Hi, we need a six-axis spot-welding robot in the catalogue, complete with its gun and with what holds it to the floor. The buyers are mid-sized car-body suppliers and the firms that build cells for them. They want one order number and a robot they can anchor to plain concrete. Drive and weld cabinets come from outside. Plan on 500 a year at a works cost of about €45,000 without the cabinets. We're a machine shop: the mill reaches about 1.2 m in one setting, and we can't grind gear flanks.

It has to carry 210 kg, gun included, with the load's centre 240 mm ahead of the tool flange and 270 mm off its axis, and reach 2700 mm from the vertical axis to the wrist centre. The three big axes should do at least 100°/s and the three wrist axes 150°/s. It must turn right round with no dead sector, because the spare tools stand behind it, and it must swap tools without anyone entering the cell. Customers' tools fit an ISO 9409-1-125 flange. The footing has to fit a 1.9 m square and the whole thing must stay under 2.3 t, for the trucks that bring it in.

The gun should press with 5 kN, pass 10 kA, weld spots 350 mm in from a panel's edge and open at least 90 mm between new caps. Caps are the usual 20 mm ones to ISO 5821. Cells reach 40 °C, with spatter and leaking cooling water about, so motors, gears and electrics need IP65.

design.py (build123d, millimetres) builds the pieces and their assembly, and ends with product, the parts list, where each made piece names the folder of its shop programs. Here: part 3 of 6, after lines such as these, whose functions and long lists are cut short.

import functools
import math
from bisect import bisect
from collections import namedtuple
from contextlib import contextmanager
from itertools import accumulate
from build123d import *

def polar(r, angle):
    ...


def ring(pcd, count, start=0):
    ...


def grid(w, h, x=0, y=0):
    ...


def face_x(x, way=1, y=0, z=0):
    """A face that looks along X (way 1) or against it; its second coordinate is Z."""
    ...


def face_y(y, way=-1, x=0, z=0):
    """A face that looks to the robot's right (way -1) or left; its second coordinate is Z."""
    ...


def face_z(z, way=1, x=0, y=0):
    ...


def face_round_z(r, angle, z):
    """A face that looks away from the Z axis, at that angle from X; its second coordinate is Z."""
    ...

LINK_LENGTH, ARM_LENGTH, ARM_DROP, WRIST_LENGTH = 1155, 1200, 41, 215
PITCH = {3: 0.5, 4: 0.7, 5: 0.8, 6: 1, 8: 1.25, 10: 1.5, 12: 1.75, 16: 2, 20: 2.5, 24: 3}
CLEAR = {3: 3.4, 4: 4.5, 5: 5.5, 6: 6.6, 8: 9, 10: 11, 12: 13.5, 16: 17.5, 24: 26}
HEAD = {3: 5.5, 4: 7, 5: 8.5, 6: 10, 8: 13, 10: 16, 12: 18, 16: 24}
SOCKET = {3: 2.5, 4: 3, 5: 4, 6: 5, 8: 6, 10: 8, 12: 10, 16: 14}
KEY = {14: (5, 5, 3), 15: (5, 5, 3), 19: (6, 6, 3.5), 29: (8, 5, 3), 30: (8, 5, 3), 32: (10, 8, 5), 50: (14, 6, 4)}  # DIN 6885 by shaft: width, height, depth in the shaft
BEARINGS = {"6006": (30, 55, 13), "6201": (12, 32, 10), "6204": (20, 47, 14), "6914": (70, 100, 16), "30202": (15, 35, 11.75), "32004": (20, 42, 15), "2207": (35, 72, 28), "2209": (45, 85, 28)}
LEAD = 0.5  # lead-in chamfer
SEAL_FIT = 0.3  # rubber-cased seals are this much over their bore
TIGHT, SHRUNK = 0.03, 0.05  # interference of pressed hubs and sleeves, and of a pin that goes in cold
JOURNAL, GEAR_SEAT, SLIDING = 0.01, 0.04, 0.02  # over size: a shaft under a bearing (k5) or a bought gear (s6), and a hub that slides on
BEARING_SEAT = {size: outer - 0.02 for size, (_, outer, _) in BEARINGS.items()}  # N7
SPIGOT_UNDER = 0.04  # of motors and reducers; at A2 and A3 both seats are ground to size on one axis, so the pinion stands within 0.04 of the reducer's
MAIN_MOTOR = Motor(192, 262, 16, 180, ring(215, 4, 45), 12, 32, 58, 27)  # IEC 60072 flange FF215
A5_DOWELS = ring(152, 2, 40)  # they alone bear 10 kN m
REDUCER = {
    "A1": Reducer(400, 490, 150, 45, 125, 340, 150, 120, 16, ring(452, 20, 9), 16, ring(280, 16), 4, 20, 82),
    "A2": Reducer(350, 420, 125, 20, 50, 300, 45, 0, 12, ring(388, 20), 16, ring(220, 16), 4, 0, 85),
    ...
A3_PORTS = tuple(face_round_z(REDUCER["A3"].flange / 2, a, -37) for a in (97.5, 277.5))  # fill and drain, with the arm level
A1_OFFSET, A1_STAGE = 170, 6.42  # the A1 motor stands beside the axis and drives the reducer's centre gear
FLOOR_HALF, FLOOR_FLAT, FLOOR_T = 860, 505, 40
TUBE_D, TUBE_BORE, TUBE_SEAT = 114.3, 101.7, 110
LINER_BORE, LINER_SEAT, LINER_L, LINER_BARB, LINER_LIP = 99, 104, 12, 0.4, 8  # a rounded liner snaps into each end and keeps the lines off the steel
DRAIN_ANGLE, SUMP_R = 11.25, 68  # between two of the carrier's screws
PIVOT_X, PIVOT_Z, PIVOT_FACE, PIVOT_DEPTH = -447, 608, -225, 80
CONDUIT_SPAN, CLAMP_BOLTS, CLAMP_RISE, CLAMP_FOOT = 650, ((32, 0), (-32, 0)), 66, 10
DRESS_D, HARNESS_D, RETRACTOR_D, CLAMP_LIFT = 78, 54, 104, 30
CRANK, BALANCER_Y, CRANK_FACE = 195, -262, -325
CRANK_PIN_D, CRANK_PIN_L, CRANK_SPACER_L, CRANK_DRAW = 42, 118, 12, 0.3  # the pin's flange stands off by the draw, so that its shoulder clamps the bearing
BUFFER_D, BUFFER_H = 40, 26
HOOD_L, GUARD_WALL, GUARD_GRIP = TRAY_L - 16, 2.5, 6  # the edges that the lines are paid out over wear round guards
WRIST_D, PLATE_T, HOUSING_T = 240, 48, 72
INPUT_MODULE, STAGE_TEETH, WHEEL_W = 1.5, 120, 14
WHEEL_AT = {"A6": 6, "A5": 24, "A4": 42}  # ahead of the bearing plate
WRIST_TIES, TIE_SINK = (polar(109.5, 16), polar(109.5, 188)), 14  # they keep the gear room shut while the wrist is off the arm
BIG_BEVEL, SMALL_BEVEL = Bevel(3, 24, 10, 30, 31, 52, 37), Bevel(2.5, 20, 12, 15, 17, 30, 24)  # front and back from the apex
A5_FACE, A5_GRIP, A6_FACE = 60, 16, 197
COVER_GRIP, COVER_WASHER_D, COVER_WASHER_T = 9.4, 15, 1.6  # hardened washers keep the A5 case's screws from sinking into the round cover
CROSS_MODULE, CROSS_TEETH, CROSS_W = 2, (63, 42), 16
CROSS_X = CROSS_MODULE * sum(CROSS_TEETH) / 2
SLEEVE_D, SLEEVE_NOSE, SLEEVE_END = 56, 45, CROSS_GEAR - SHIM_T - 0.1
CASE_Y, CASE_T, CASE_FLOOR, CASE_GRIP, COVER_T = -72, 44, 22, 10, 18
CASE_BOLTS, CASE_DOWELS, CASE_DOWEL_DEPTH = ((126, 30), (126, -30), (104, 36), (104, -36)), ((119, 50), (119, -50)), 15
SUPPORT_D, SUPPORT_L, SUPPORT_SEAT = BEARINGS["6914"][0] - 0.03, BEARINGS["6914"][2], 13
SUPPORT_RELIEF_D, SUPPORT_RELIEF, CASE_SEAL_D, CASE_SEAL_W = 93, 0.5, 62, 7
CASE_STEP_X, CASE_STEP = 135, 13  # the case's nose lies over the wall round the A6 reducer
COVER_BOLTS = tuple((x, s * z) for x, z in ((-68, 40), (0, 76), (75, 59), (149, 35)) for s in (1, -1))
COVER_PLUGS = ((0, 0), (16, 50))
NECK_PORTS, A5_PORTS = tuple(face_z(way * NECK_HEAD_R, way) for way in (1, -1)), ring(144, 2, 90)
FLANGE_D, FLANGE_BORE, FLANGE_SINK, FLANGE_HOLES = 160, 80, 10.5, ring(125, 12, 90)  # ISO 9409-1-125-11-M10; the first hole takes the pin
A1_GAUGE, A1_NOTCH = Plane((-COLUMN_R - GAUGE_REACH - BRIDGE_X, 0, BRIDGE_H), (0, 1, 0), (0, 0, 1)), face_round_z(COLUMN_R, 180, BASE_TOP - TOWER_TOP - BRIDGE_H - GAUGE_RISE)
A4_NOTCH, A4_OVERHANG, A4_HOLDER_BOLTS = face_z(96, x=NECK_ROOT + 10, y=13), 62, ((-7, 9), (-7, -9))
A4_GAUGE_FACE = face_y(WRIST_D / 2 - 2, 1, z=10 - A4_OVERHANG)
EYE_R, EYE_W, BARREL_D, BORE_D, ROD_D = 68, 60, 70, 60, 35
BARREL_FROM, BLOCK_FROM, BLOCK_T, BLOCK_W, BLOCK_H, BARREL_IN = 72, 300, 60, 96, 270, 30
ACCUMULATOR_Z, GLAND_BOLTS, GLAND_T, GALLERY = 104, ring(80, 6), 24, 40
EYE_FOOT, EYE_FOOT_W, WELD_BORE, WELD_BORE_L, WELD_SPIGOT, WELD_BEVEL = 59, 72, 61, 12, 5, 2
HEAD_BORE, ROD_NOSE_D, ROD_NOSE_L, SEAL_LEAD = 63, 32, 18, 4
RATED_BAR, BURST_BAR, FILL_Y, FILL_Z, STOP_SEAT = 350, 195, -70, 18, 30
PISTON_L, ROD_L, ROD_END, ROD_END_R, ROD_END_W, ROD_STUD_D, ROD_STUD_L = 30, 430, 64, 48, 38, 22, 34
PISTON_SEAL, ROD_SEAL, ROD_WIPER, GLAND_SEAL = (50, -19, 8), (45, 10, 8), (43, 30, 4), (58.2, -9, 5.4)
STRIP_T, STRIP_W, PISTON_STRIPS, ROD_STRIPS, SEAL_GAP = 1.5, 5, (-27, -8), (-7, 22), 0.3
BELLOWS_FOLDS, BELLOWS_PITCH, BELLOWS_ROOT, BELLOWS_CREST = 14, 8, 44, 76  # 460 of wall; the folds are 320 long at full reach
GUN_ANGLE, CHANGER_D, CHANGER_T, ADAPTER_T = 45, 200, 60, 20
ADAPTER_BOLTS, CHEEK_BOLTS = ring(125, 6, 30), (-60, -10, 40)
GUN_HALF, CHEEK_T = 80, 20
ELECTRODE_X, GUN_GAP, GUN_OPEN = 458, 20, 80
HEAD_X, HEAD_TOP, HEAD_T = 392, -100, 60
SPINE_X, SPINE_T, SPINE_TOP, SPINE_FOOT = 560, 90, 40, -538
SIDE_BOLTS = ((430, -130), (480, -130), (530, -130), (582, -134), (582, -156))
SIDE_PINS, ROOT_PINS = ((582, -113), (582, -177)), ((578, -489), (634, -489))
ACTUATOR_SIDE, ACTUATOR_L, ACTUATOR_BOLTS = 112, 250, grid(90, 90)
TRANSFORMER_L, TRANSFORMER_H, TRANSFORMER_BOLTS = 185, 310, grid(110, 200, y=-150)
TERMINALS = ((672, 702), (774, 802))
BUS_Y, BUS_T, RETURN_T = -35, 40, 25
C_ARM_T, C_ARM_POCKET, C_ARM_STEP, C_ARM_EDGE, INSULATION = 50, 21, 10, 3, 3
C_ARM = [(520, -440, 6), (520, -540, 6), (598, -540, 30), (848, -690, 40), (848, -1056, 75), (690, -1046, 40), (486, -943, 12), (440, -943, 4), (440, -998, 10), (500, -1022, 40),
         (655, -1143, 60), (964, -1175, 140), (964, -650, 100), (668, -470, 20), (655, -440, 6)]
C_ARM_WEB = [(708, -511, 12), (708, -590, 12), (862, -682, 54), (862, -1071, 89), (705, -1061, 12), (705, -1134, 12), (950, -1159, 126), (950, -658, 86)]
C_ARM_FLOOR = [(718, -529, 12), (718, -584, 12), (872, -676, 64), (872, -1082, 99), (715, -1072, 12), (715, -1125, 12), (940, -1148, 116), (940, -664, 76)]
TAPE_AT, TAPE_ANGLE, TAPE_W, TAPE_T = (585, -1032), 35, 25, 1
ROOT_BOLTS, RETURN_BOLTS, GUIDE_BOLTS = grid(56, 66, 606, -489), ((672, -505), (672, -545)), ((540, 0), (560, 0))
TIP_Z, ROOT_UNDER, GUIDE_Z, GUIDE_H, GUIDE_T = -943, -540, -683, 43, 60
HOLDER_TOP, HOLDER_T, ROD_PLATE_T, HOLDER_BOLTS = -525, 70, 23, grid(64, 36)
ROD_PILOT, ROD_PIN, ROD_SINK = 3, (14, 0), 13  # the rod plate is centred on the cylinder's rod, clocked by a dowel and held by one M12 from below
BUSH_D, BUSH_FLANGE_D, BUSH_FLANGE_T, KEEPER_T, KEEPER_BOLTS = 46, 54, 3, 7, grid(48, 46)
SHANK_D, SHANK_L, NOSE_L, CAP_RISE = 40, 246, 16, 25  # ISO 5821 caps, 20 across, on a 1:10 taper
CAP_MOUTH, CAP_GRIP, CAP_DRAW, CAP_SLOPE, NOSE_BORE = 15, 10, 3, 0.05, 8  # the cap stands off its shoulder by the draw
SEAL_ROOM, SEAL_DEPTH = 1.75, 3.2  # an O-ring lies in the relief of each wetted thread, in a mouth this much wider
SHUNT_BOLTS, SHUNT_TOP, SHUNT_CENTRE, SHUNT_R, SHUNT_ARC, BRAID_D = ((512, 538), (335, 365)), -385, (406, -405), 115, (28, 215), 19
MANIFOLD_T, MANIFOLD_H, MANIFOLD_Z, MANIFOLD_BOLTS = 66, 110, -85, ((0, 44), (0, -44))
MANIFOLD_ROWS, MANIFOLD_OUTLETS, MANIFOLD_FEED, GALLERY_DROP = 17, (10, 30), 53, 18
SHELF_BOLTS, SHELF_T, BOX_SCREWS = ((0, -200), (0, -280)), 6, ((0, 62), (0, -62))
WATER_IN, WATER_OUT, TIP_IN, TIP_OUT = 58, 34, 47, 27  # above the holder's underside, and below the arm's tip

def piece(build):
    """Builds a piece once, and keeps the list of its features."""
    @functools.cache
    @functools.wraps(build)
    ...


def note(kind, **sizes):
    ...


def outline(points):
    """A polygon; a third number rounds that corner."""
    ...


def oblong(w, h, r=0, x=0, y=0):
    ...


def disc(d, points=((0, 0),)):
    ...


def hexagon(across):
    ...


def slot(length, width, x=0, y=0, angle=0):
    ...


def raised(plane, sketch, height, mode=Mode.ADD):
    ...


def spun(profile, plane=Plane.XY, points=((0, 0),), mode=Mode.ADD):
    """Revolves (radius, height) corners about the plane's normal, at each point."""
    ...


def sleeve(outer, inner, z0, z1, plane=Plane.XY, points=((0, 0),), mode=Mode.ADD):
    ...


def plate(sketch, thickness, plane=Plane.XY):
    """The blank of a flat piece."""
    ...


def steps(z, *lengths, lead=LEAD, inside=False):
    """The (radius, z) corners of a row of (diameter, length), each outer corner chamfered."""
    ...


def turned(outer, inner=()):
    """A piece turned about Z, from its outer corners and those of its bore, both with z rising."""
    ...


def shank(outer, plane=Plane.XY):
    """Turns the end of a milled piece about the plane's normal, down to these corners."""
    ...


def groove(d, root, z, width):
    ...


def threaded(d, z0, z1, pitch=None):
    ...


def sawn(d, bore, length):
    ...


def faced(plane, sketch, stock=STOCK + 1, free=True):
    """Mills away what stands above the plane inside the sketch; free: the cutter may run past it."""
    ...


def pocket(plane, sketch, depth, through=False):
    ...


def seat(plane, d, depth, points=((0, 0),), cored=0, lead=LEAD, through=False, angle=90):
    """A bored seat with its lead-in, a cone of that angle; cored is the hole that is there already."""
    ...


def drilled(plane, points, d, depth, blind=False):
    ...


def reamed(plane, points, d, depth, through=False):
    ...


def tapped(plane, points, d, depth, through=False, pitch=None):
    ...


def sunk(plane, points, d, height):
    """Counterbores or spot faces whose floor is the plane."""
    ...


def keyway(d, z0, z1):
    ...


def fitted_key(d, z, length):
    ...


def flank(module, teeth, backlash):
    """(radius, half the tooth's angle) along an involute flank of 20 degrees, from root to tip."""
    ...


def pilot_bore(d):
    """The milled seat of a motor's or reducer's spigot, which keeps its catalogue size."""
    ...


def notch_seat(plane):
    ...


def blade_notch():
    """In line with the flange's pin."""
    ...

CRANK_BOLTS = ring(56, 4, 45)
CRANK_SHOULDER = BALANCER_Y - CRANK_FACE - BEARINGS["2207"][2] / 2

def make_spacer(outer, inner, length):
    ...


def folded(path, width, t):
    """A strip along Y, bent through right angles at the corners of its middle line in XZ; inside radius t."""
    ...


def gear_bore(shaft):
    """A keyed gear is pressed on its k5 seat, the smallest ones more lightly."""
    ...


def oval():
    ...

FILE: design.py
@piece
def make_gear_case():
    top, under, shafts = face_z(CASE_T), face_z(0, -1), ((0, 0), (CROSS_X, 0))
    seal = SUPPORT_SEAT + SUPPORT_RELIEF
    with BuildPart() as part:
        plate(oval(), CASE_T)
        with BuildSketch() as room:
            for at, teeth in zip(shafts, CROSS_TEETH):
                with Locations(at):
                    Circle(CROSS_MODULE * (teeth + 2) / 2 + 3)
            fillet([v for v in room.vertices() if abs(v.Y) > 1], 30)
        pocket(top, room.sketch, CASE_T - CASE_FLOOR)
        seat(under, BEARING_SEAT["6914"], SUPPORT_SEAT)
        seat(under.offset(-SUPPORT_SEAT), SUPPORT_RELIEF_D, SUPPORT_RELIEF, lead=0)
        seat(under.offset(-seal), CASE_SEAL_D, CASE_SEAL_W)
        seat(under.offset(-seal - CASE_SEAL_W), CASE_SEAL_D - 6, CASE_FLOOR - seal - CASE_SEAL_W, lead=0, through=True)
        seat(under, pilot_bore(SLEEVE_NOSE), CASE_FLOOR, shafts[1:], through=True)  # the dowels carry the load, and sealant shuts the gap round the fork's sleeve
        reamed(under, CASE_DOWELS, 12, CASE_DOWEL_DEPTH + 1)
        pocket(under, oblong(44, 144, 11, x=CASE_STEP_X + 21.7), CASE_STEP)
        sunk(face_z(CASE_GRIP), CASE_BOLTS, 11, CASE_FLOOR - CASE_GRIP)
        drilled(face_z(CASE_GRIP), CASE_BOLTS, CLEAR[6], CASE_GRIP)
        tapped(top, COVER_BOLTS, 6, 14)
    return part.part


@piece
def make_oval_cover():
    top = face_z(COVER_T)
    with BuildPart() as part:
        plate(oval(), COVER_T)
        fillet(part.edges().group_by(Axis.Z)[-1], 10)
        note("roundover", plane=top, sketch=oval(), r=10)
        sunk(face_z(8), COVER_BOLTS, 11, COVER_T - 8)
        drilled(face_z(8), COVER_BOLTS, CLEAR[6], 8)
        sunk(top.offset(-5), COVER_PLUGS, 26, 5)
        tapped(top.offset(-5), COVER_PLUGS, 16, COVER_T - 5, through=True, pitch=1.5)
    return part.part


@piece
def make_round_cover():
    a5 = REDUCER["A5"]
    deep = a5.length - a5.back + 2
    with BuildPart() as part:
        turned([(117, 0), (118, 1), (118, 14), (110, 24), (84, 32)])
        seat(face_z(0, -1), pilot_bore(a5.body), deep)
        tapped(face_z(32), A5_PORTS, 16, 32 - deep, through=True, pitch=1.5)
        sunk(face_z(COVER_GRIP), a5.case_bolts, COVER_WASHER_D + 0.5, 20)
        drilled(face_z(COVER_GRIP), a5.case_bolts, CLEAR[8], COVER_GRIP)
    return part.part


@piece
def make_tool_flange():
    a6, t = REDUCER["A6"], WRIST_LENGTH - A6_FACE
    with BuildPart() as part:
        turned(steps(-a6.spigot, (FLANGE_D, t + a6.spigot), lead=1), steps(-a6.spigot, (pilot_bore(a6.carrier), a6.spigot), (FLANGE_BORE, t), inside=True))
        reamed(face_z(t), FLANGE_HOLES[:1], 10, 11)
        tapped(face_z(t), FLANGE_HOLES[1:], 10, t, through=True)
        pocket(face_z(t), blade_notch(), t + a6.spigot, through=True)
        sunk(face_z(t - FLANGE_SINK), a6.carrier_bolts, 17, FLANGE_SINK)
        drilled(face_z(t - FLANGE_SINK), a6.carrier_bolts, CLEAR[10], t - FLANGE_SINK)
    return part.part


# ================================================================ counterbalance
@piece
def make_balancer_eye():
    d, w, end, r, spigot = BEARING_SEAT["2209"], BEARINGS["2209"][2], BARREL_FROM + WELD_SPIGOT, BARREL_D / 2, WELD_BORE / 2 - 0.05
    half = [(-EYE_R, -EYE_R, EYE_R - 1), (30, -EYE_R, 60), (62, -44, 11), (end, -44, 2)]
    with BuildPart() as part:
        plate(outline(half + [(x, -y, corner) for x, y, corner in half[::-1]]), EYE_FOOT_W, face_z(-EYE_FOOT_W / 2))
        for way in (1, -1):
            pocket(face_z(way * EYE_FOOT_W / 2, way), oblong(140, 160, 11, x=EYE_FOOT + LEAD - 70), (EYE_FOOT_W - EYE_W) / 2)
        seat(face_z(EYE_W / 2), d, (EYE_W + w) / 2)
        seat(face_z(-w / 2), d - 10, (EYE_FOOT_W - w) / 2, lead=0, through=True)
        shank([(42, EYE_FOOT), (42, EYE_FOOT + 4), (r, EYE_FOOT + 7), (r, BARREL_FROM - WELD_BEVEL), (WELD_BORE / 2 + 1, BARREL_FROM),
               (spigot, BARREL_FROM), (spigot, end - LEAD), (spigot - LEAD, end)], face_x(0))
    return part.part


BARREL_VENT = face_x(BARREL_D / 2, z=WELD_BORE_L - 3)


@piece
def make_balancer_barrel():
    length, r, bore = BLOCK_FROM + BARREL_IN - BARREL_FROM, BARREL_D / 2, BORE_D / 2
    with BuildPart() as part:
        turned([(WELD_BORE / 2 + 1, 0), (r, WELD_BEVEL), (r, length - LEAD), (r - LEAD, length)],
               [(WELD_BORE / 2, 0), (WELD_BORE / 2, WELD_BORE_L), (bore, WELD_BORE_L), (bore, length - SEAL_LEAD), (HEAD_BORE / 2, length)])
        tapped(BARREL_VENT, [(0, 0)], 5, 6, through=True)  # vents the room behind the piston
    return part.part


GAUGE_PORT, STOP_PORT = face_x(-BLOCK_W / 2, -1, ACCUMULATOR_Z - 24, GALLERY), face_z(BLOCK_T, y=FILL_Y)
FILL_PORT, BURST_PORT = (face_x(way * BLOCK_W / 2, way, FILL_Y, FILL_Z) for way in (-1, 1))  # the disc blows toward the column, away from the fitter

GALLERY_ENDS = [face_y(way * BLOCK_H / 2, way, z=GALLERY) for way in (1, -1)]


@piece
def make_balancer_head():
    front, back, ports = face_z(BLOCK_T), face_z(0, -1), ((0, ACCUMULATOR_Z), (0, -ACCUMULATOR_Z))
    with BuildPart() as part:
        plate(oblong(BLOCK_W, BLOCK_H, 16), BLOCK_T)
        seat(front, HEAD_BORE, BLOCK_T - BARREL_IN, lead=1, angle=60)
        tapped(front, GLAND_BOLTS, 8, 14)
        seat(back, BARREL_D + 0.2, BARREL_IN)
        tapped(back, ports, 18, 16, pitch=1.5)
        drilled(back, ports, 8, GALLERY, blind=True)
        for end in GALLERY_ENDS:  # the oil gallery from the bore to both accumulators
            tapped(end, [(0, 0)], 16, 13, pitch=1.5)
            drilled(end, [(0, 0)], 12, (BLOCK_H - BORE_D) / 2 + 2)
        tapped(GAUGE_PORT, [(0, 0)], 16, 13, pitch=1.5)
        drilled(GAUGE_PORT, [(0, 0)], 6, BLOCK_W / 2, blind=True)
        tapped(STOP_PORT, [(0, 0)], 16, 12, pitch=1.5)
        sunk(STOP_PORT.offset(-STOP_SEAT), [(0, 0)], 14, STOP_SEAT)
        drilled(STOP_PORT.offset(-STOP_SEAT), [(0, 0)], 5, BLOCK_T - STOP_SEAT - FILL_Z, blind=True)
        for port in (FILL_PORT, BURST_PORT):
            tapped(port, [(0, 0)], 16, 13, pitch=1.5)
            drilled(port, [(0, 0)], 8, BLOCK_W / 2)
    return part.part


@piece
def make_balancer_gland():
    bore = ROD_D + SEAL_GAP
    with BuildPart() as part:
        turned(steps(-12, (HEAD_BORE - 0.06, 12), (BLOCK_W, GLAND_T), (52, 12)), steps(-12, (bore, GLAND_T + 24), inside=True))
        groove(HEAD_BORE - 0.06, *GLAND_SEAL)
        for sizes in (ROD_SEAL, ROD_WIPER, *((ROD_D + 2 * STRIP_T, z, STRIP_W) for z in ROD_STRIPS)):
            groove(bore, *sizes)
        drilled(face_z(GLAND_T), GLAND_BOLTS, CLEAR[8], GLAND_T)
    return part.part


@piece
def make_balancer_piston():
    d = BORE_D - SEAL_GAP
    with BuildPart() as part:
        turned(steps(-PISTON_L, (d, PISTON_L), (24, 34), lead=1))
        for sizes in (PISTON_SEAL, *((BORE_D - 2 * STRIP_T, z, STRIP_W) for z in PISTON_STRIPS)):
            groove(d, *sizes)
        groove(24, 21, 0, 4)
        threaded(24, 4, 34, 2)
        drilled(face_z(-PISTON_L, -1), ring(36, 2), 6, 8, blind=True)  # for a pin spanner
    return part.part


@piece
def make_balancer_rod():
    """Hard-chromed piston rod."""
    nose = ROD_L - ROD_NOSE_L
    with BuildPart() as part:
        turned([(ROD_D / 2, 0), (ROD_D / 2, nose - SEAL_LEAD), (ROD_NOSE_D / 2, nose), (ROD_NOSE_D / 2, ROD_L - LEAD), (ROD_NOSE_D / 2 - LEAD, ROD_L)])
        tapped(face_z(0, -1), [(0, 0)], 24, 38, pitch=2)
        tapped(face_z(ROD_L), [(0, 0)], ROD_STUD_D, ROD_STUD_L + 4, pitch=1.5)
        spanner_flats(27, ROD_D, nose + 15, 28)
    return part.part


ROD_CLIP_D, ROD_CLIP_T = 75, 2.5


@piece
def make_rod_end():
    """Its roller bearing, rated 88 kN dynamic, lasts 30 million full strokes."""
    d, w, r, neck, end = BEARING_SEAT["2207"], BEARINGS["2207"][2], ROD_END_R, ROD_END_W / 2, ROD_END + ROD_STUD_L
    half = [(r, -r, r - 1), (r, 22, r - 1), (neck, 54, 21), (neck, end, 2)]
    with BuildPart() as part:
        plate(outline(half + [(-y, z, corner) for y, z, corner in half[::-1]]), ROD_END_W, face_x(-neck))
        seat(face_x(neck), d, neck + w / 2)
        seat(face_x(-w / 2), d - 7, neck - w / 2, lead=0, through=True)
        sleeve(ROD_CLIP_D, 0, 0, ROD_CLIP_T + 0.15, face_x(w / 2), mode=Mode.SUBTRACT)
        note("recess", plane=face_x(w / 2), d=ROD_CLIP_D, width=ROD_CLIP_T + 0.15)
        shank([(ROD_STUD_D / 2, ROD_END), (ROD_STUD_D / 2, end - 1), (ROD_STUD_D / 2 - 1, end)])
        groove(ROD_STUD_D, ROD_STUD_D - 2.3, ROD_END, 3)
        threaded(ROD_STUD_D, ROD_END + 3, end, 1.5)
    return part.part


PIVOT_GAP = PIVOT_FACE - BALANCER_Y - BEARINGS["2209"][2] / 2
PIVOT_BOLTS, PIVOT_COVER_T = ring(22, 2, 90), 12


@piece
def make_pivot_pin():
    """It stays in the column; with its cover off, the counterbalance is drawn from it."""
    d, _, w = BEARINGS["2209"]
    with BuildPart() as part:
        turned(steps(-w - PIVOT_GAP - PIVOT_DEPTH, (d, w + PIVOT_GAP + PIVOT_DEPTH), lead=1))
        tapped(Plane.XY, PIVOT_BOLTS, 10, 20)
    return part.part


@piece
def make_pivot_cover():
    with BuildPart() as part:
        turned(steps(0, (56, 2), (82, PIVOT_COVER_T - 2)))
        drilled(face_z(PIVOT_COVER_T), PIVOT_BOLTS, CLEAR[10], PIVOT_COVER_T)
    return part.part


def make_pivot_spacer():
    return make_spacer(56, BEARINGS["2209"][0] + 0.2, PIVOT_GAP)


@piece
def make_crank_pin():
    with BuildPart() as part:
        turned(steps(-CRANK_PIN_L, (BEARINGS["2207"][0] - SLIDING, CRANK_PIN_L - CRANK_SHOULDER), (CRANK_PIN_D - SLIDING, CRANK_SHOULDER + CRANK_DRAW), (69, 8), lead=1))
        drilled(face_z(CRANK_DRAW + 8), CRANK_BOLTS, CLEAR[6], 8)
    return part.part


def make_crank_spacer():
    return make_spacer(CRANK_PIN_D - 0.2, BEARINGS["2207"][0] + 0.3, CRANK_SPACER_L)


# ================================================================ gun
def on_adapter(v):
    """Where a place on the adapter plate's far face lies in the gun's XZ."""
    (ax, az), (vx, vz) = polar(2 * CHANGER_T + ADAPTER_T, -GUN_ANGLE), polar(v, 90 - GUN_ANGLE)
    return ax + vx, az + vz


CHEEK_SCREWS = tuple((s * (GUN_HALF + CHEEK_T / 2), v) for s in (1, -1) for v in CHEEK_BOLTS)


@piece
def make_adapter_plate():
    with BuildPart() as part:
        plate(oblong(210, 190, 10, y=-5), ADAPTER_T)
        drilled(face_z(ADAPTER_T), ADAPTER_BOLTS, CLEAR[12], ADAPTER_T)
        drilled(face_z(ADAPTER_T), CHEEK_SCREWS, CLEAR[10], ADAPTER_T)
        seat(face_z(0, -1), FLANGE_BORE, ADAPTER_T, through=True)
        sunk(face_z(11, -1), [(u, -v) for u, v in CHEEK_SCREWS], 18, 11)
    return part.part


@piece
def make_gun_cheek():
    side, (x, z) = face_y(-CHEEK_T / 2), on_adapter(0)
    with BuildPart() as part:
        plate(outline([on_adapter(-100), on_adapter(60), (185, HEAD_TOP, 30), (602, HEAD_TOP, 6), (602, -190, 6), (450, -202, 60), (366, -262, 20), (120, -262, 20)]), CHEEK_T, face_y(CHEEK_T / 2))
        pocket(side, outline([(170, -130, 14), (290, -130, 14), (190, -232, 14), (110, -200, 14)]), CHEEK_T, through=True)
        pocket(side, outline([(328, -130, 14), (404, -130, 14), (404, -196, 14), (354, -232, 14), (228, -232, 12)]), CHEEK_T, through=True)
        drilled(side, SIDE_BOLTS, CLEAR[10], CHEEK_T)
        reamed(side, SIDE_PINS, 12, CHEEK_T, through=True)
        (vx, vz), (nx, nz) = polar(1, 90 - GUN_ANGLE), polar(1, 180 - GUN_ANGLE)
        tapped(Plane((x, 0, z), (vx, 0, vz), (nx, 0, nz)), [(v, 0) for v in CHEEK_BOLTS], 10, 24)
    return part.part


def side_threads(points):
    for way in (1, -1):
        tapped(face_y(way * GUN_HALF, way), [(-way * x, z) for x, z in points], 10, 23)


ACTUATOR_FACE = face_z(HEAD_TOP, x=ELECTRODE_X)


@piece
def make_gun_head():
    with BuildPart() as part:
        plate(oblong(SPINE_X - HEAD_X, 2 * GUN_HALF, 4, x=(SPINE_X + HEAD_X) / 2), HEAD_T, face_z(HEAD_TOP - HEAD_T))
        seat(ACTUATOR_FACE, 70, HEAD_T, through=True)
        tapped(ACTUATOR_FACE, ACTUATOR_BOLTS, 8, 20)
        side_threads(SIDE_BOLTS[:3])
    return part.part


SPINE_LEG = C_ARM_T / 2 + INSULATION
VALVE_FACE, SENSOR_FACE = face_z(SPINE_TOP, x=SPINE_X + SPINE_T / 2), face_x(SPINE_X, -1, 58, -408)


@piece
def make_gun_spine():
    front = face_x(SPINE_X + SPINE_T)
    with BuildPart() as part:
        plate(outline([(GUN_HALF, SPINE_TOP, 4), (-GUN_HALF, SPINE_TOP, 4), (-GUN_HALF, -296, 12), (SPINE_LEG, -296, 40), (SPINE_LEG, SPINE_FOOT, 4), (GUN_HALF, SPINE_FOOT, 12)]), SPINE_T, face_x(SPINE_X))
        pocket(front, oblong(80, 260, 24, y=-125), SPINE_T, through=True)
        sunk(face_x(SPINE_X + 40, -1), TRANSFORMER_BOLTS, 18, 40)
        drilled(front, TRANSFORMER_BOLTS, CLEAR[10], SPINE_T - 40)
        side_threads(SIDE_BOLTS[3:])
        for way in (1, -1):
            reamed(face_y(way * GUN_HALF, way), [(-way * x, z) for x, z in SIDE_PINS], 12, 21)
        reamed(face_y(GUN_HALF, 1), [(-x, z) for x, z in ROOT_PINS], 12, GUN_HALF - SPINE_LEG, through=True)
        tapped(face_y(GUN_HALF, 1), [(-x, z) for x, z in ROOT_BOLTS], 12, GUN_HALF - SPINE_LEG, through=True)
        for mount in (VALVE_FACE, SENSOR_FACE):
            tapped(mount, BOX_SCREWS, 6, 10)
    return part.part


TUBE_SOCKET = 6.03  # room for solder round a water tube


def sealed_thread(plane, points, d, depth):
    """A fine thread behind the mouth that squeezes its O-ring."""
    if d > 20:
        seat(plane, d + SEAL_ROOM, SEAL_DEPTH, points, lead=0.3)
    else:
        drilled(plane, points, d + SEAL_ROOM, SEAL_DEPTH, blind=True)
    tapped(plane.offset(-SEAL_DEPTH), points, d, depth - SEAL_DEPTH, pitch=1.5)


def spanner_flats(across, d, z, length):
    for way in (1, -1):
        faced(face_x(way * across / 2, way, z=z), oblong(d + 8, length, 7), (d - across) / 2, free=False)


def water_port(plane, depth, points=((0, 0),), bore=5):
    tapped(plane, points, 10, 10, pitch=1)  # ISO 9974 port
    drilled(plane, points, bore, depth, blind=True)


TIP_PORTS = [face_y(way * C_ARM_T / 2, way, ELECTRODE_X, TIP_Z - drop) for way, drop in ((-1, TIP_IN), (1, TIP_OUT))]


@piece
def make_c_arm():
    # hardened CuCrZr (CW106C)
    near = face_y(-C_ARM_T / 2)
    with BuildPart() as part:
        plate(outline(C_ARM), C_ARM_T, face_y(C_ARM_T / 2))
        fillet(part.edges().filter_by(Plane.XZ), C_ARM_EDGE)
        for way in (-1, 1):
            side = face_y(way * C_ARM_T / 2, way)
            rim, web, floor = (outline([(-way * x, z, r) for x, z, r in corners]) for corners in (C_ARM, C_ARM_WEB, C_ARM_FLOOR))
            note("roundover", plane=side, sketch=rim, r=C_ARM_EDGE)
            pocket(side, web, C_ARM_STEP)
            pocket(side.offset(-C_ARM_STEP), floor, C_ARM_POCKET - C_ARM_STEP)
        drilled(near, ROOT_BOLTS, 16, C_ARM_T)
        reamed(near, ROOT_PINS, 16, C_ARM_T, through=True)
        tapped(near, RETURN_BOLTS, 10, 23)
        drilled(face_z(C_ARM[0][1]), GUIDE_BOLTS, CLEAR[10], C_ARM[0][1] - ROOT_UNDER)
        sealed_thread(face_z(TIP_Z), [(ELECTRODE_X, 0)], 20, 28)
        reamed(face_z(TIP_Z), [(ELECTRODE_X, 0)], TUBE_SOCKET, TIP_IN + 3)
        for port, depth in zip(TIP_PORTS, (27, 18)):
            water_port(port, depth)
    return part.part


@piece
def make_root_insulator():
    with BuildPart() as part:
        plate(oblong(94, 100, 6, 604, -490), INSULATION, face_y(SPINE_LEG))
        drilled(face_y(C_ARM_T / 2), ROOT_BOLTS + ROOT_PINS, 12.5, INSULATION)
    return part.part


BUS_MIDDLE, RETURN_MIDDLE = BUS_Y - BUS_T / 2, -(C_ARM_T + RETURN_T) / 2


@piece
def make_bus_bar():
    top = -TRANSFORMER_H
    with BuildPart() as part:
        plate(outline([(556, top, 4), (716, top, 4), (716, top - 35, 4), (592, top - 35, 12), (592, SHUNT_TOP - 35, 4), (498, SHUNT_TOP - 35, 4), (498, SHUNT_TOP, 2), (566, SHUNT_TOP, 11), (566, -345, 11), (556, -330, 11)]), BUS_T, face_y(BUS_Y))
        drilled(face_z(top), [(x, BUS_MIDDLE) for x in TERMINALS[0]], CLEAR[10], 35)
        drilled(face_z(SHUNT_TOP - 35, -1), [(x, -BUS_MIDDLE) for x in SHUNT_BOLTS[0]], CLEAR[10], 35)
    return part.part


@piece
def make_return_bar():
    top = -TRANSFORMER_H
    with BuildPart() as part:
        plate(outline([(722, top, 3), (818, top, 3), (818, top - 25, 3), (752, top - 25, 11), (752, -404, 20), (694, -480, 20), (694, -562, 6), (652, -562, 6), (652, -470, 20), (722, -384, 20)]), RETURN_T, face_y(-C_ARM_T / 2))
        drilled(face_y(-C_ARM_T / 2 - RETURN_T), RETURN_BOLTS, CLEAR[10], RETURN_T)
        drilled(face_z(top), [(x, RETURN_MIDDLE) for x in TERMINALS[1]], CLEAR[10], 25)
    return part.part


GUIDE_UNDER = face_z(GUIDE_Z, -1, ELECTRODE_X)


@piece
def make_shank_guide():
    top = GUIDE_Z + GUIDE_H
    with BuildPart() as part:
        plate(outline([(526, ROOT_UNDER, 2), (588, ROOT_UNDER, 2), (598, -575, 12), (598, top, 12), (557, GUIDE_Z, 12), (426, GUIDE_Z, 3), (426, top, 3), (526, top, 18)]), GUIDE_T, face_y(GUIDE_T / 2))
        tapped(face_z(ROOT_UNDER), GUIDE_BOLTS, 10, 23)
        seat(GUIDE_UNDER, BUSH_D - TIGHT, GUIDE_H, through=True)
        tapped(GUIDE_UNDER, KEEPER_BOLTS, 4, 11)
    return part.part


@piece
def make_bush_keeper():
    """Shuts the guide bush's flange in against the guide, and keeps spatter off it"""
    with BuildPart() as part:
        plate(oblong(GUIDE_T, GUIDE_T, 6), KEEPER_T, face_z(KEEPER_T, -1))
        seat(face_z(0, -1), BUSH_FLANGE_D + 0.6, BUSH_FLANGE_T, lead=0)
        seat(face_z(BUSH_FLANGE_T, -1), SHANK_D + 1, KEEPER_T - BUSH_FLANGE_T, lead=0, through=True)
        drilled(face_z(0, -1), KEEPER_BOLTS, CLEAR[4], KEEPER_T)
    return part.part


HOLDER_UNDER = face_z(HOLDER_TOP - HOLDER_T, -1)
HOLDER_PORTS = [face_y(-30, x=ELECTRODE_X, z=HOLDER_TOP - HOLDER_T + h) for h in (WATER_IN, WATER_OUT)]


@piece
def make_electrode_holder():
    # hardened CuCrZr (CW106C)
    with BuildPart() as part:
        plate(outline([(502, 30, 4), (502, -30, 4), (428, -30, 11), (428, BUS_Y - BUS_T, 4), (318, BUS_Y - BUS_T, 4), (318, -30, 4), (380, -30, 20), (414, 30, 10)]), HOLDER_T, face_z(HOLDER_TOP - HOLDER_T))
        tapped(face_z(HOLDER_TOP, x=ELECTRODE_X), HOLDER_BOLTS, 8, 19)
        drilled(face_z(HOLDER_TOP), [(x, BUS_MIDDLE) for x in SHUNT_BOLTS[1]], CLEAR[10], HOLDER_T)
        sealed_thread(HOLDER_UNDER, [(ELECTRODE_X, 0)], 24, 36)
        reamed(HOLDER_UNDER, [(ELECTRODE_X, 0)], TUBE_SOCKET, WATER_IN + 3)
        for port, depth in zip(HOLDER_PORTS, (35, 21)):
            water_port(port, depth)
    return part.part


@piece
def make_rod_plate():
    top, floor = face_z(ROD_PLATE_T), face_z(ROD_PLATE_T - ROD_PILOT)
    with BuildPart() as part:
        plate(oblong(86, 58, 8), ROD_PLATE_T)
        seat(top, 40 + SLIDING, ROD_PILOT)
        reamed(floor, [ROD_PIN], 6, 8)
        drilled(floor, [(0, 0)], CLEAR[12], ROD_PLATE_T - ROD_PILOT)
        drilled(top, HOLDER_BOLTS, 12, ROD_PLATE_T)
        sunk(face_z(ROD_SINK, -1), [(0, 0)], 19, ROD_SINK)
    return part.part


@piece
def make_rod_insulator():
    with BuildPart() as part:
        plate(oblong(88, 60, 8), INSULATION)
        drilled(face_z(INSULATION), HOLDER_BOLTS, 8.5, INSULATION)
    return part.part


@piece
def make_electrode_shank():
    # hardened CuCrZr (CW106C)
    with BuildPart() as part:
        turned([(15, -SHANK_L), (SHANK_D / 2, 8 - SHANK_L), (SHANK_D / 2, -LEAD), (SHANK_D / 2 - LEAD, 0), (12, 0), (12, 27), (11, 28)], [(7, -SHANK_L), (7, 28)])
        groove(24, 21.7, 0, 3)
        threaded(24, 3, 28, 1.5)
        sealed_thread(face_z(-SHANK_L, -1), [(0, 0)], 20, 26)
        spanner_flats(36, SHANK_D, 26 - SHANK_L, 22)
    return part.part


@piece
def make_cap_adapter():
    # hardened CuCrZr (CW106C), which yields at 380 MPa; 8 kN on the cap make 200 MPa in the cone
    tip = NOSE_L + CAP_DRAW + CAP_GRIP
    cone = [(CAP_MOUTH / 2 + CAP_SLOPE * CAP_DRAW, NOSE_L), (CAP_MOUTH / 2 - CAP_SLOPE * CAP_GRIP, tip)]
    with BuildPart() as part:
        turned([(9, -23), (10, -22), (10, 0), (14.5, 0), (15, LEAD), (15, 10), (10, 14), (10, NOSE_L), *cone], [(NOSE_BORE / 2, -23), (NOSE_BORE / 2, tip)])
        groove(20, 17.7, -3, 3)
        threaded(20, -23, -3, 1.5)
        spanner_flats(27, 30, 7, 18)
    return part.part


WATER_TUBE_L = SHANK_L + NOSE_L + CAP_DRAW + WATER_IN + 4


@piece
def make_water_tube():
    with BuildPart() as part:
        sawn(6, 5, WATER_TUBE_L)
    return part.part


@piece
def make_tip_water_tube():
    with BuildPart() as part:
        sawn(6, 5, NOSE_L + CAP_DRAW + TIP_IN + 4)
    return part.part


MANIFOLD_UNDER = face_y(-MANIFOLD_H / 2)


def flow_and_return(v):
    return (MANIFOLD_ROWS, v), (-MANIFOLD_ROWS, v)


@piece
def make_water_manifold():
    with BuildPart() as part:
        plate(oblong(60, MANIFOLD_H, 4), MANIFOLD_T)
        drilled(face_z(MANIFOLD_T), MANIFOLD_BOLTS, CLEAR[8], MANIFOLD_T)
        water_port(face_z(0, -1), MANIFOLD_FEED + 2, flow_and_return(GALLERY_DROP), 8.5)  # two galleries; their mouths serve the transformer
        for v in MANIFOLD_OUTLETS:
            water_port(MANIFOLD_UNDER, MANIFOLD_H / 2 - GALLERY_DROP, flow_and_return(v), 6)
        tapped(MANIFOLD_UNDER, flow_and_return(MANIFOLD_FEED), 16, 14, pitch=1.5)
        drilled(MANIFOLD_UNDER, flow_and_return(MANIFOLD_FEED), 11, MANIFOLD_H / 2 - GALLERY_DROP + 4, blind=True)
    return part.part


@piece
def make_hose_shelf():
    with BuildPart() as part:
        folded([(SHELF_T / 2, -180), (SHELF_T / 2, -348), (140, -348)], 120, SHELF_T)
        drilled(face_x(SHELF_T), SHELF_BOLTS, CLEAR[8], SHELF_T)
        drilled(face_z(SHELF_T / 2 - 348), grid(50, 80, x=90), 8, SHELF_T)  # for hose ties
    return part.part


# ================================================================ standard parts
def stud(d, length, pitch=None, plane=Plane.XY):
    """A male thread under the plane."""
    spun([(0, -length), (d / 2 - 0.6, -length), (d / 2, 0.6 - length), (d / 2, 0), (0, 0)], plane)
    note("stud", plane=plane, points=((0, 0),), d=d, pitch=pitch or PITCH[d], depth=length)


@piece
def make_screw(d, length):
    with BuildPart() as part:
        stud(d, length)
        spun([(0, 0), (HEAD[d] / 2, 0), (HEAD[d] / 2, 0.9 * d), (HEAD[d] / 2 - 0.09 * d, d), (0, d)])
        raised(face_z(d), hexagon(SOCKET[d]), -0.55 * d, Mode.SUBTRACT)
    return part.part


@piece
def make_foot_bolt():
    with BuildPart() as part:
        raised(Plane.XY, hexagon(36), 15)
        spun([(0, 0), (18, 0), (20.8, 2.2), (20.8, 12.8), (18, 15), (0, 15)], mode=Mode.INTERSECT)
        stud(24, 65)
    return part.part


@piece
def make_anchor():
    with BuildPart() as part:
        spun([(0, -FLOOR_T), (12, -FLOOR_T), (12, 0), (26, 0), (26, 10), (20, 10), (20, 32), (18, 34), (0, 34)])
        raised(face_z(34), hexagon(19), -13, Mode.SUBTRACT)
    return part.part


@piece
def make_ring(outer, inner, length):
    with BuildPart() as part:
        sleeve(outer, inner, 0, length)
    return part.part


@piece
def make_dowel(d, length):
    with BuildPart() as part:
        turned(steps(0, (d, length)))
    return part.part


@piece
def make_flat_sided_pin():
    """It only keeps the base from turning about the round pin, and leaves their distance free."""
    with BuildPart() as part:
        turned(steps(0, (20.04, 30), (20, 30)))  # its shank is pressed into the floor plate
        for way in (1, -1):
            raised(face_z(30), outline([(way * x, y) for x, y in ((2, 10), (8, 0), (2, -10), (12, -10), (12, 10))]), 30, Mode.SUBTRACT)
    return part.part


@piece
def make_bearing(size, inner):
    d, outside, w = BEARINGS[size]
    play, edge = (0, d / 2) if inner else (0.05, outside / 2)
    land, race = (d / 2 + share * (outside - d) / 2 + play for share in (0.32, 0.28))
    near, far = 0.35 * w + play, 0.65 * w - play
    with BuildPart() as part:
        spun([(edge, 0), (land, 0), (land, near), (race, near), (race, far), (land, far), (land, w), (edge, w)])
    return part.part


@piece
def make_key(shaft, length):
    with BuildPart() as part:
        raised(Plane.XY, oblong(KEY[shaft][0], length), KEY[shaft][1])
    return part.part


@piece
def make_circlip(root, outer, t, gap=3):
    with BuildPart() as part:
        sleeve(outer, root, 0, t)
        raised(Plane.XY, oblong(outer, gap, x=outer / 2), t, Mode.SUBTRACT)
    return part.part


@piece
def make_o_ring(bore, cord):
    with BuildPart() as part:
        Torus((bore + cord) / 2, cord / 2)
    return part.part


@piece
def make_lip_seal(shaft, outer, w, squeeze=SEAL_FIT):
    r, big = (shaft - squeeze) / 2, (outer + squeeze) / 2
    with BuildPart() as part:
        spun([(r + 0.8, 0), (big, 0), (big, w), (big - 1.5, w), (big - 1.5, 1.5), (r + 2.5, 1.5), (r + 2, w - 1), (r, w - 1), (r, w - 2)])
    return part.part


@piece
def make_u_ring(inner, outer, w):
    """Its lips look along +Z, toward the oil."""
    r, big, lip = inner / 2, outer / 2, SEAL_FIT
    with BuildPart() as part:
        spun([(r + 0.1, 0), (big - 0.1, 0), (big + lip, w - 1), (big - 1, w), ((r + big) / 2, w / 2), (r + 1, w), (r - lip, w - 1)])
    return part.part


@piece
def make_drain_plug():
    with BuildPart() as part:
        stud(16, 10, 1.5)
        raised(Plane.XY, hexagon(8), -5, Mode.SUBTRACT)
    return part.part


@piece
def make_oil_plug(d=16, pitch=1.5, length=10):
    with BuildPart() as part:
        stud(d, length, pitch)
        sleeve(d + 5, 0, 0, 4)
        raised(face_z(4), hexagon(d / 2), -7, Mode.SUBTRACT)
    return part.part


@piece
def make_buffer(d=BUFFER_D, height=BUFFER_H, thread=10, length=15):
    with BuildPart() as part:
        stud(thread, length)
        spun([(0, 0), (d / 2, 0), (d / 2 - 1, height, 3), (0, height)])
    return part.part


@piece
def make_flanged_bush(bore, outer, flange, length, t):
    with BuildPart() as part:
        spun([(bore / 2, -length), (outer / 2, -length), (outer / 2, 0), (flange / 2, 0), (flange / 2, t), (bore / 2, t)])
    return part.part


@piece
def make_mitre_gear(gear):
    """A straight mitre gear, its apex at the origin and its hub toward +Z; one tooth points along X."""
    m, cone = gear.module, gear.module * gear.teeth / math.sqrt(2)
    small, bore_r = 1 - gear.width / cone, (gear_bore(gear.bore) if gear is BIG_BEVEL else gear.bore) / 2

    def on_cone(height, share=1.0):
        return share * (cone + height) / math.sqrt(2), share * (cone - height) / math.sqrt(2)
    virtual = gear.teeth * math.sqrt(2)
    side = [polar(r, 180 / virtual - a) for r, a in flank(m, virtual, 0.16)]
    side = side[:-1] + [(side[-1][0] + 0.3 * m, side[-1][1] + 0.15 * m)]
    corners = [Vector(on_cone(u - cone)[0], v, on_cone(u - cone)[1]) for u, v in side + [(u, -v) for u, v in side[::-1]]]
    gap = Solid.make_loft([Wire.make_polygon([c * share for c in corners]) for share in (0.5, 1.1)], ruled=True)
    heel, toe = on_cone(-1.8 * m), on_cone(-1.5 * m, small)
    with BuildPart() as part:
        spun([(bore_r, gear.front), (toe[0] - 1, gear.front), toe, on_cone(m, small), on_cone(m), heel, (gear.hub / 2 + 4, heel[1]), (gear.hub / 2 + 4, gear.back - 1),
              (gear.hub / 2, gear.back), (bore_r, gear.back)])
        add([Rot(0, 0, 360 * (k + 0.5) / gear.teeth) * gap for k in range(gear.teeth)], mode=Mode.SUBTRACT)
        keyway(gear.bore, gear.front, gear.back)
    return part.part


# ================================================================ servo motors: the flange on z = 0, the shaft toward -Z
def motor_levels(motor):
    """Where the stator, the rear bearing, the brake, the resolver and the cap begin."""
    return [round(motor.length * share) for share in (0.13, 0.62, 0.7, 0.85, 0.92)]


def motor_sockets(motor):
    """The mouths of the power and the resolver socket, which look along +Z."""
    return [(x * motor.side, motor.side / 2 + 15, 0.9 * motor.length) for x in (0.14, -0.14)]


@piece
def make_motor_housing(motor):
    stator, bearing, brake, _, cap = motor_levels(motor)
    half, notch = motor.side / 2, motor.bolts[0][0] - HEAD[motor.screw] / 2 - 2
    with BuildPart() as part:
        raised(Plane.XY, oblong(motor.side, motor.side, 10), motor.flange)
        sleeve(motor.pilot - SPIGOT_UNDER, 0, -4, 0)
        for z0, z1, less in ((motor.flange, stator, 0), (stator, bearing, 2), (bearing, cap, 0)):
            quarter = [(half - less, notch - 12), (notch + 8, notch - less), (notch - less, notch - less, 6), (notch - less, notch + 8), (notch - 12, half - less)]
            corners = [(c * x - s * y, s * x + c * y, *r) for c, s in ring(2, 4) for x, y, *r in quarter]
            raised(face_z(z0), outline(corners), z1 - z0)
        for x, y, z in motor_sockets(motor):
            raised(face_z(z - 52), oblong(26, 30, 4, x, y - 3), 26)
            sleeve(24, 0, z - 30, z, points=[(x, y)])
        room, seat_r = 0.39 * motor.side, motor.shaft / 2 + 14
        spun([(0, -4), (seat_r, -4), (seat_r, 16), (room, 16), (room, bearing), (seat_r, bearing), (seat_r, brake), (room, brake), (room, cap), (0, cap)], mode=Mode.SUBTRACT)
        drilled(face_z(motor.flange), motor.bolts, CLEAR[motor.screw], motor.flange)
    return part.part


@piece
def make_motor_stator(motor):
    stator, bearing, *_ = motor_levels(motor)
    room, gap = 0.39 * motor.side, 0.24 * motor.side
    with BuildPart() as part:
        sleeve(2 * room, 2 * gap, stator, bearing - 16)
        spun([(gap + 3, stator - 13, 4), (room - 3, stator - 13, 4), (room - 3, bearing - 3, 4), (gap + 3, bearing - 3, 4)])  # the winding's heads
    return part.part


@piece
def make_motor_rotor(motor):
    stator, bearing, brake, _, cap = motor_levels(motor)
    journal = motor.shaft + 3
    with BuildPart() as part:
        turned(steps(-motor.reach, (motor.shaft, motor.reach - 2), (journal, 16.1), (journal + 6, stator - 14.1), (0.48 * motor.side - 1.6, bearing - 16 - stator),
                     (journal + 6, 15.9), (journal, cap - bearing)))
        sleeve(0.56 * motor.side, 0, brake + 6, brake + 11)  # the brake's disc
        fitted_key(motor.shaft, -motor.reach / 2 - 3, motor.reach - 14)
    return part.part


def make_motor_bearing(motor):
    return make_ring(motor.shaft + 28, motor.shaft + 3.06, 14)


@piece
def make_motor_brake(motor):
    _, _, brake, resolver, _ = motor_levels(motor)
    with BuildPart() as part:
        sleeve(0.78 * motor.side, motor.shaft + 8, brake, resolver)
        sleeve(0.58 * motor.side, 0, brake + 5.8, brake + 11.2, mode=Mode.SUBTRACT)
    return part.part


@piece
def make_motor_resolver(motor):
    *_, resolver, cap = motor_levels(motor)
    with BuildPart() as part:
        sleeve(motor.shaft + 36, motor.shaft + 4, resolver, cap - 1)
    return part.part


@piece
def make_motor_cap(motor):
    cap = motor_levels(motor)[-1]
    with BuildPart() as part:
        raised(face_z(cap), outline([(*p, 6) for p in ring(0.98 * motor.side, 8, 22.5)]), motor.length - cap - 6)
        chamfer(part.edges().group_by(Axis.Z)[-1], 3)
        spun([(0, cap), (0.2 * motor.side, cap), (0.2 * motor.side, motor.length, 3), (0, motor.length)])
        sleeve(0.7 * motor.side, 0, cap, cap + 8, mode=Mode.SUBTRACT)
    return part.part


# ================================================================ two-stage cycloidal reducers
def race_d(reducer):
    return reducer.carrier + 0.6 * (reducer.body - reducer.carrier)


def crank_pcd(reducer):
    return (reducer.sun + reducer.carrier) / 2


def face_ring(reducer):
    """The bore of the O-ring in the carrier's face, inside its screws."""
    return 5 * round((reducer.sun + 2 * math.hypot(*reducer.carrier_bolts[0])) / 10)


def crank_d(reducer):
    return round(0.13 * (reducer.carrier - reducer.sun))


@piece
def make_reducer_case(r):
    with BuildPart() as part:
        turned(steps(-r.length, (r.body - SPIGOT_UNDER, r.length - r.back), (r.flange, r.back - r.front), (r.body - SPIGOT_UNDER, r.front - r.spigot - 1), lead=1),
               steps(-r.length, (race_d(r), 0.28 * r.length), (r.carrier + 8, 0.3 * r.length), (race_d(r), 0.42 * r.length - r.spigot - 1), inside=True))
        groove(r.body, r.body - 4.8, -r.back - 9, 4)
        drilled(face_z(-r.front), r.case_bolts, CLEAR[r.case_screw], r.back - r.front)
        for k in range(r.scallops):
            raised(face_z(-r.front), Rot(0, 0, 360 * k / r.scallops) * oblong(60, 32, 12, x=r.flange / 2), -36, Mode.SUBTRACT)
        if r is REDUCER["A1"]:
            notch_seat(A1_NOTCH)
        if r is REDUCER["A3"]:
            for port in A3_PORTS:
                tapped(port, [(0, 0)], 16, 12, pitch=1.5)
                drilled(port.offset(-10), [(0, -9)], 6, 32)
        if r is REDUCER["A4"]:
            faced(A4_GAUGE_FACE, oblong(90, r.back - r.front))
            tapped(A4_GAUGE_FACE, A4_HOLDER_BOLTS, 5, 11)
            tapped(face_z(-r.back, -1), [(u, -v) for u, v in WRIST_TIES], 8, 17)
        if r is REDUCER["A6"]:
            pocket(Plane.XY, blade_notch(), r.front)
    return part.part

@piece
def make_reducer_carrier(r):
    with BuildPart() as part:
        turned(steps(-0.87 * r.length, (r.carrier - SPIGOT_UNDER, 0.87 * r.length)), steps(-0.87 * r.length, (r.sun + 0.1, 0.87 * r.length), inside=True))
        sleeve(r.body, 0, -0.72 * r.length, -0.42 * r.length, mode=Mode.SUBTRACT)
        sleeve(2 * crank_d(r), 0, -0.72 * r.length, -0.42 * r.length, points=ring(crank_pcd(r), 3, 60))
        sleeve(crank_d(r), 0, -0.87 * r.length, -0.72 * r.length, points=ring(crank_pcd(r), 3), mode=Mode.SUBTRACT)
        tapped(Plane.XY, r.carrier_bolts, r.carrier_screw, min(2 * r.carrier_screw + 2, round(0.3 * r.length)))
        sleeve(face_ring(r) + 7, face_ring(r) - 1, -2.4, 0, mode=Mode.SUBTRACT)
        if r is REDUCER["A1"]:  # leads the oil from the lower bearing to the drain
            drilled(face_round_z(r.carrier / 2, -DRAIN_ANGLE, -30), [(0, 0)], 10, (r.carrier - r.sun) / 2 + 1)
        if r is REDUCER["A5"]:
            reamed(Plane.XY, A5_DOWELS, 12, 14)
        if r is REDUCER["A6"]:  # its bore is shut toward the tool flange, which is open
            sleeve(r.sun + 2, 0, -3, 0)
    return part.part


@piece
def make_reducer_disc(r):
    """A cycloid disc, 1 off centre."""
    thick = 0.15 * r.length - 0.5
    with BuildPart() as part:
        sleeve(r.carrier + 5, r.sun + 6, 0, thick, points=[(0, 1)])
        sleeve(2 * crank_d(r) + 5, 0, 0, thick, points=ring(crank_pcd(r), 3, 60), mode=Mode.SUBTRACT)
        sleeve(1.4 * crank_d(r), 0, 0, thick, points=[(x, y + 1) for x, y in ring(crank_pcd(r), 3)], mode=Mode.SUBTRACT)
    return part.part


@piece
def make_reducer_crank(r):
    with BuildPart() as part:
        sleeve(crank_pcd(r) - r.sun - 1, 0, -0.98 * r.length, -0.87 * r.length)
        sleeve(crank_d(r), 0, -0.87 * r.length, -0.72 * r.length)
        for share, throw in ((0.72, 1), (0.57, -1)):
            sleeve(1.4 * crank_d(r), 0, -share * r.length, (0.15 - share) * r.length, points=[(0, throw)])
    return part.part


def make_reducer_bearing(r):
    return make_ring(race_d(r), r.carrier + 0.06, 0.14 * r.length)


def make_reducer_seal(r):
    return make_lip_seal(r.carrier - SPIGOT_UNDER, race_d(r), 0.12 * r.length, 0)


@piece
def make_input_pinion(length):
    """Sits on a main motor's shaft, in the motor's frame."""
    with BuildPart() as part:
        turned(steps(-length, (45, length - 6), lead=1))
        seat(face_z(-6), MAIN_MOTOR.shaft - TIGHT, MAIN_MOTOR.reach - 6)
        keyway(MAIN_MOTOR.shaft, -MAIN_MOTOR.reach, -6)
    return part.part


def collar(r):
    """Keeps an input gear between the halves of its reducer's carrier."""
    sleeve(r.sun + 3, r.sun - 1, 0.1 - 0.72 * r.length, -0.1 - 0.42 * r.length)


@piece
def make_centre_gear():
    r = REDUCER["A1"]
    with BuildPart() as part:
        turned(steps(-r.length - 24, (2 * A1_OFFSET - 46, 20), (r.sun, 110)), steps(-r.length - 24, (r.bore, 130), inside=True))
        collar(r)
    return part.part


@piece
def make_input_shaft(axis):
    r = REDUCER[axis]
    with BuildPart() as part:
        if axis == "A4":
            end = WHEEL_AT["A4"] - HOUSING_T - r.back
            turned(steps(end, (r.sun, -end - 10)), steps(end, (r.bore, -end - 10), inside=True))
            raised(face_z(end), oblong(KEY[50][1], KEY[50][0], x=25 - KEY[50][2] + KEY[50][1] / 2), WHEEL_W)
            collar(r)
        elif axis == "A5":
            turned(steps(0.1 - r.length, (r.sun + JOURNAL, r.length - 0.1 + A5_FACE - BIG_BEVEL.front)))
            sleeve(36, 0, 0.5, A5_FACE - BIG_BEVEL.back)
            fitted_key(30, A5_FACE - BIG_BEVEL.front - 10, 16)
        else:
            shoulder = CROSS_X + SMALL_BEVEL.back - A6_FACE
            turned(steps(CROSS_X + SMALL_BEVEL.front - A6_FACE, (15 + GEAR_SEAT, SMALL_BEVEL.back - SMALL_BEVEL.front), (r.sun, -shoulder - 4)))
            fitted_key(15, shoulder - 6, 10)
            collar(r)
    return part.part


@piece
def make_thrust_plate():
    """It has a window for each of the case's screws, so that two always lie under the cover's plugs."""
    a5 = REDUCER["A5"]
    with BuildPart() as part:
        sleeve(a5.body - 0.04, 18, 0, 1.5)
        drilled(face_z(1.5), ring(math.dist(*A5_PORTS), len(a5.case_bolts)), 18, 1.5)
    return part.part


# ================================================================ counterbalance fittings
@piece
def make_accumulator():
    with BuildPart() as part:
        spun([(0, 20), (36, 20, 20), (65, 56, 62), (65, 138, 62), (30, 178, 30), (0, 178)])
        raised(Plane.XY, hexagon(36), 22)
        spun([(60, 93), (66, 94, 1.5), (66, 100, 1.5), (60, 101)])  # the girth seam
        sleeve(30, 0, 170, 192)
        raised(face_z(180), disc(4, ring(31, 12)), 12, Mode.SUBTRACT)  # the gas valve's fluted cap
        stud(18, 14, 1.5)
        drilled(face_z(-14, -1), [(0, 0)], 8, 40)
    return part.part


@piece
def make_gauge():
    with BuildPart() as part:
        stud(16, 10, 1.5)
        raised(Plane.XY, hexagon(22), 16)
        spun([(0, 16), (32, 16, 3), (32, 42), (29, 42), (29, 40), (0, 40)])
    return part.part


@piece
def make_fill_valve():
    with BuildPart() as part:
        stud(16, 10, 1.5)
        raised(Plane.XY, hexagon(22), 8)
        sleeve(17, 0, 8, 20)
    return part.part


@piece
def make_breather():
    with BuildPart() as part:
        stud(5, 4)
        raised(Plane.XY, hexagon(8), 8)
        spun([(0, 8), (9, 8, 1), (9, 22, 3), (0, 22)])
        drilled(face_z(-4, -1), [(0, 0)], 2.5, 18)
        drilled(face_x(9, z=13), [(0, 0)], 2, 18)
    return part.part


@piece
def make_cable_eye():
    with BuildPart() as part:
        stud(6, 10)
        spun([(0, 0), (8.5, 0), (7, 6), (0, 6)])
        with Locations(face_y(0, z=16)):
            Torus(12, 2.5)
    return part.part


@piece
def make_arm_tape():
    inside = outline(C_ARM)
    outside = offset(inside, TAPE_T)
    with BuildPart() as part:
        raised(face_y(C_ARM_T / 2 + TAPE_T), outside, C_ARM_T + 2 * TAPE_T)
        raised(face_y(C_ARM_T / 2), inside, C_ARM_T, Mode.SUBTRACT)
        raised(face_y(C_ARM_T), slot(160, TAPE_W, *TAPE_AT, TAPE_ANGLE), 2 * C_ARM_T, Mode.INTERSECT)
    return part.part


@piece
def make_stop_valve():
    """Drawn shut: its needle crosses the gallery and stands on the edge of the filling hole"""
    with BuildPart() as part:
        stud(16, 10, 1.5)
        raised(Plane.XY, hexagon(22), 8)
        spun([(0, -STOP_SEAT - 2.5), (3, 0.5 - STOP_SEAT), (3, 0), (5, 0), (5, 16), (0, 16)])
        raised(face_z(16), hexagon(5), -5, Mode.SUBTRACT)
    return part.part


@piece
def make_bursting_plug():
    with BuildPart() as part:
        stud(16, 10, 1.5)
        raised(Plane.XY, hexagon(22), 10)
        for end in (face_z(10), face_z(-10, -1)):  # the disc lies between these bores
            drilled(end, [(0, 0)], 6, 9.7)
    return part.part


def ribs(root, crest, z0, count, pitch):
    return [(r / 2, z0 + pitch * (k + share)) for k in range(count) for r, share in ((root, 0), (crest, 0.3), (crest, 0.7))] + [(root / 2, z0 + pitch * count)]


@piece
def make_bellows():
    wall, start, collar_r = 2, 16, 26 - SEAL_FIT
    end = start + BELLOWS_FOLDS * BELLOWS_PITCH
    folds = [((BELLOWS_CREST if k % 2 else BELLOWS_ROOT) / 2, start + k * BELLOWS_PITCH / 2) for k in range(1, 2 * BELLOWS_FOLDS + 1)]
    folds[-2] = ((BELLOWS_CREST + BELLOWS_ROOT) / 4, folds[-2][1])  # the last one is lower, to clear the link arm's fork
    with BuildPart() as part:
        spun([(collar_r, 0), (28.5, 0), (28.5, start), *folds, (BELLOWS_ROOT / 2, end + 10), (ROD_D / 2 + 0.2, end + 10), (ROD_D / 2 + 0.2, end + 1),
              *((r - 2 * wall, z) for r, z in folds[::-1]), (collar_r, start)])
    return part.part


# ================================================================ conduits and electrics
@piece
def make_conduit_clamp(d):
    with BuildPart() as part:
        raised(Plane.XY, oblong(88, 30, 12), CLAMP_FOOT)
        raised(Plane.XY, oblong(34, 28, 4), CLAMP_RISE)
        raised(face_z(CLAMP_RISE - 9), oblong(26, d + 40, 4), 18)  # hinge and latch
        spun([(0, -18), (d / 2 + 11, -18, 3), (d / 2 + 11, 18, 3), (0, 18)], face_x(0, z=CLAMP_RISE))
        sleeve(d, 0, -18, 18, face_x(0, z=CLAMP_RISE), mode=Mode.SUBTRACT)
        drilled(face_z(CLAMP_FOOT), CLAMP_BOLTS, CLEAR[8], CLAMP_FOOT)
    return part.part


@piece
def make_conduit():
    half = CONDUIT_SPAN / 2 + 25
    with BuildPart() as part:
        spun([(DRESS_D / 2 - 4, -half), *ribs(DRESS_D - 6, DRESS_D, -half, 70, half / 35), (DRESS_D / 2 - 4, half)])
    return part.part


@piece
def make_throat_liner():
    bore, r, rim = LINER_BORE / 2, LINER_SEAT / 2 - 0.05, TUBE_SEAT / 2 - 0.5
    with BuildPart() as part:
        spun([(bore, -LINER_L, 1.2), (r - 0.5, -LINER_L), (r + LINER_BARB, 3 - LINER_L), (r + LINER_BARB, 3.9 - LINER_L), (r, 3.9 - LINER_L), (r, 0), (rim, 0), (rim, LINER_LIP, 0.9), (bore, LINER_LIP, 4)])
    return part.part


@piece
def make_edge_guard(t, length):
    """It lies along Y on the edge of a sheet, which ends at z = 0."""
    half = t / 2 + GUARD_WALL
    with BuildPart() as part:
        raised(face_y(length / 2), outline([(half, -GUARD_GRIP, 2), (half, half, half - 0.2), (-half, half, half - 0.2), (-half, -GUARD_GRIP, 2),
                                            (-t / 2, -GUARD_GRIP), (-t / 2, 0), (t / 2, 0), (t / 2, -GUARD_GRIP)]), length)
    return part.part


RETRACTOR_GROOVE = DRESS_D - 1.2


def make_retractor_ring():
    return make_circlip(RETRACTOR_GROOVE, DRESS_D + 8, 4)


@piece
def make_retractor():
    """The corrugated outer tube, from its neck in the clamp to the ball outlet."""
    bore, collar_r, room = DRESS_D / 2 - 4, DRESS_D / 2 + 4, RETRACTOR_D / 2 - 7
    with BuildPart() as part:
        spun([(bore, -27), (DRESS_D / 2 - 1, -27), (DRESS_D / 2, -25), (DRESS_D / 2, 18), (collar_r, 18), (collar_r, 24), (DRESS_D / 2, 24),
              (DRESS_D / 2, 48), (56, 56), (56, 84), *ribs(RETRACTOR_D - 9, RETRACTOR_D, 86, 20, 13), (58, 348), (58, 380, 10), (44, 394), (bore, 394),
              (bore, 360), (room, 360), (room, 70), (bore, 70)])
        groove(DRESS_D, RETRACTOR_GROOVE, -22.2, 4.2)
    return part.part


@piece
def make_panel_socket(span):
    with BuildPart() as part:
        raised(Plane.XY, oblong(span + 10, 44, 5), 4)
        raised(face_z(-14), oblong(span - 19, 34, 4), 14)
        raised(Plane.XY, oblong(span - 10, 42, 5), 30)
        raised(face_z(14), oblong(span - 45, 52, 4), 8)  # locking lever
        pocket(face_z(30), oblong(span - 24, 34, 3), 14)
        drilled(face_z(4), grid(span, 32), CLEAR[4], 4)
    return part.part
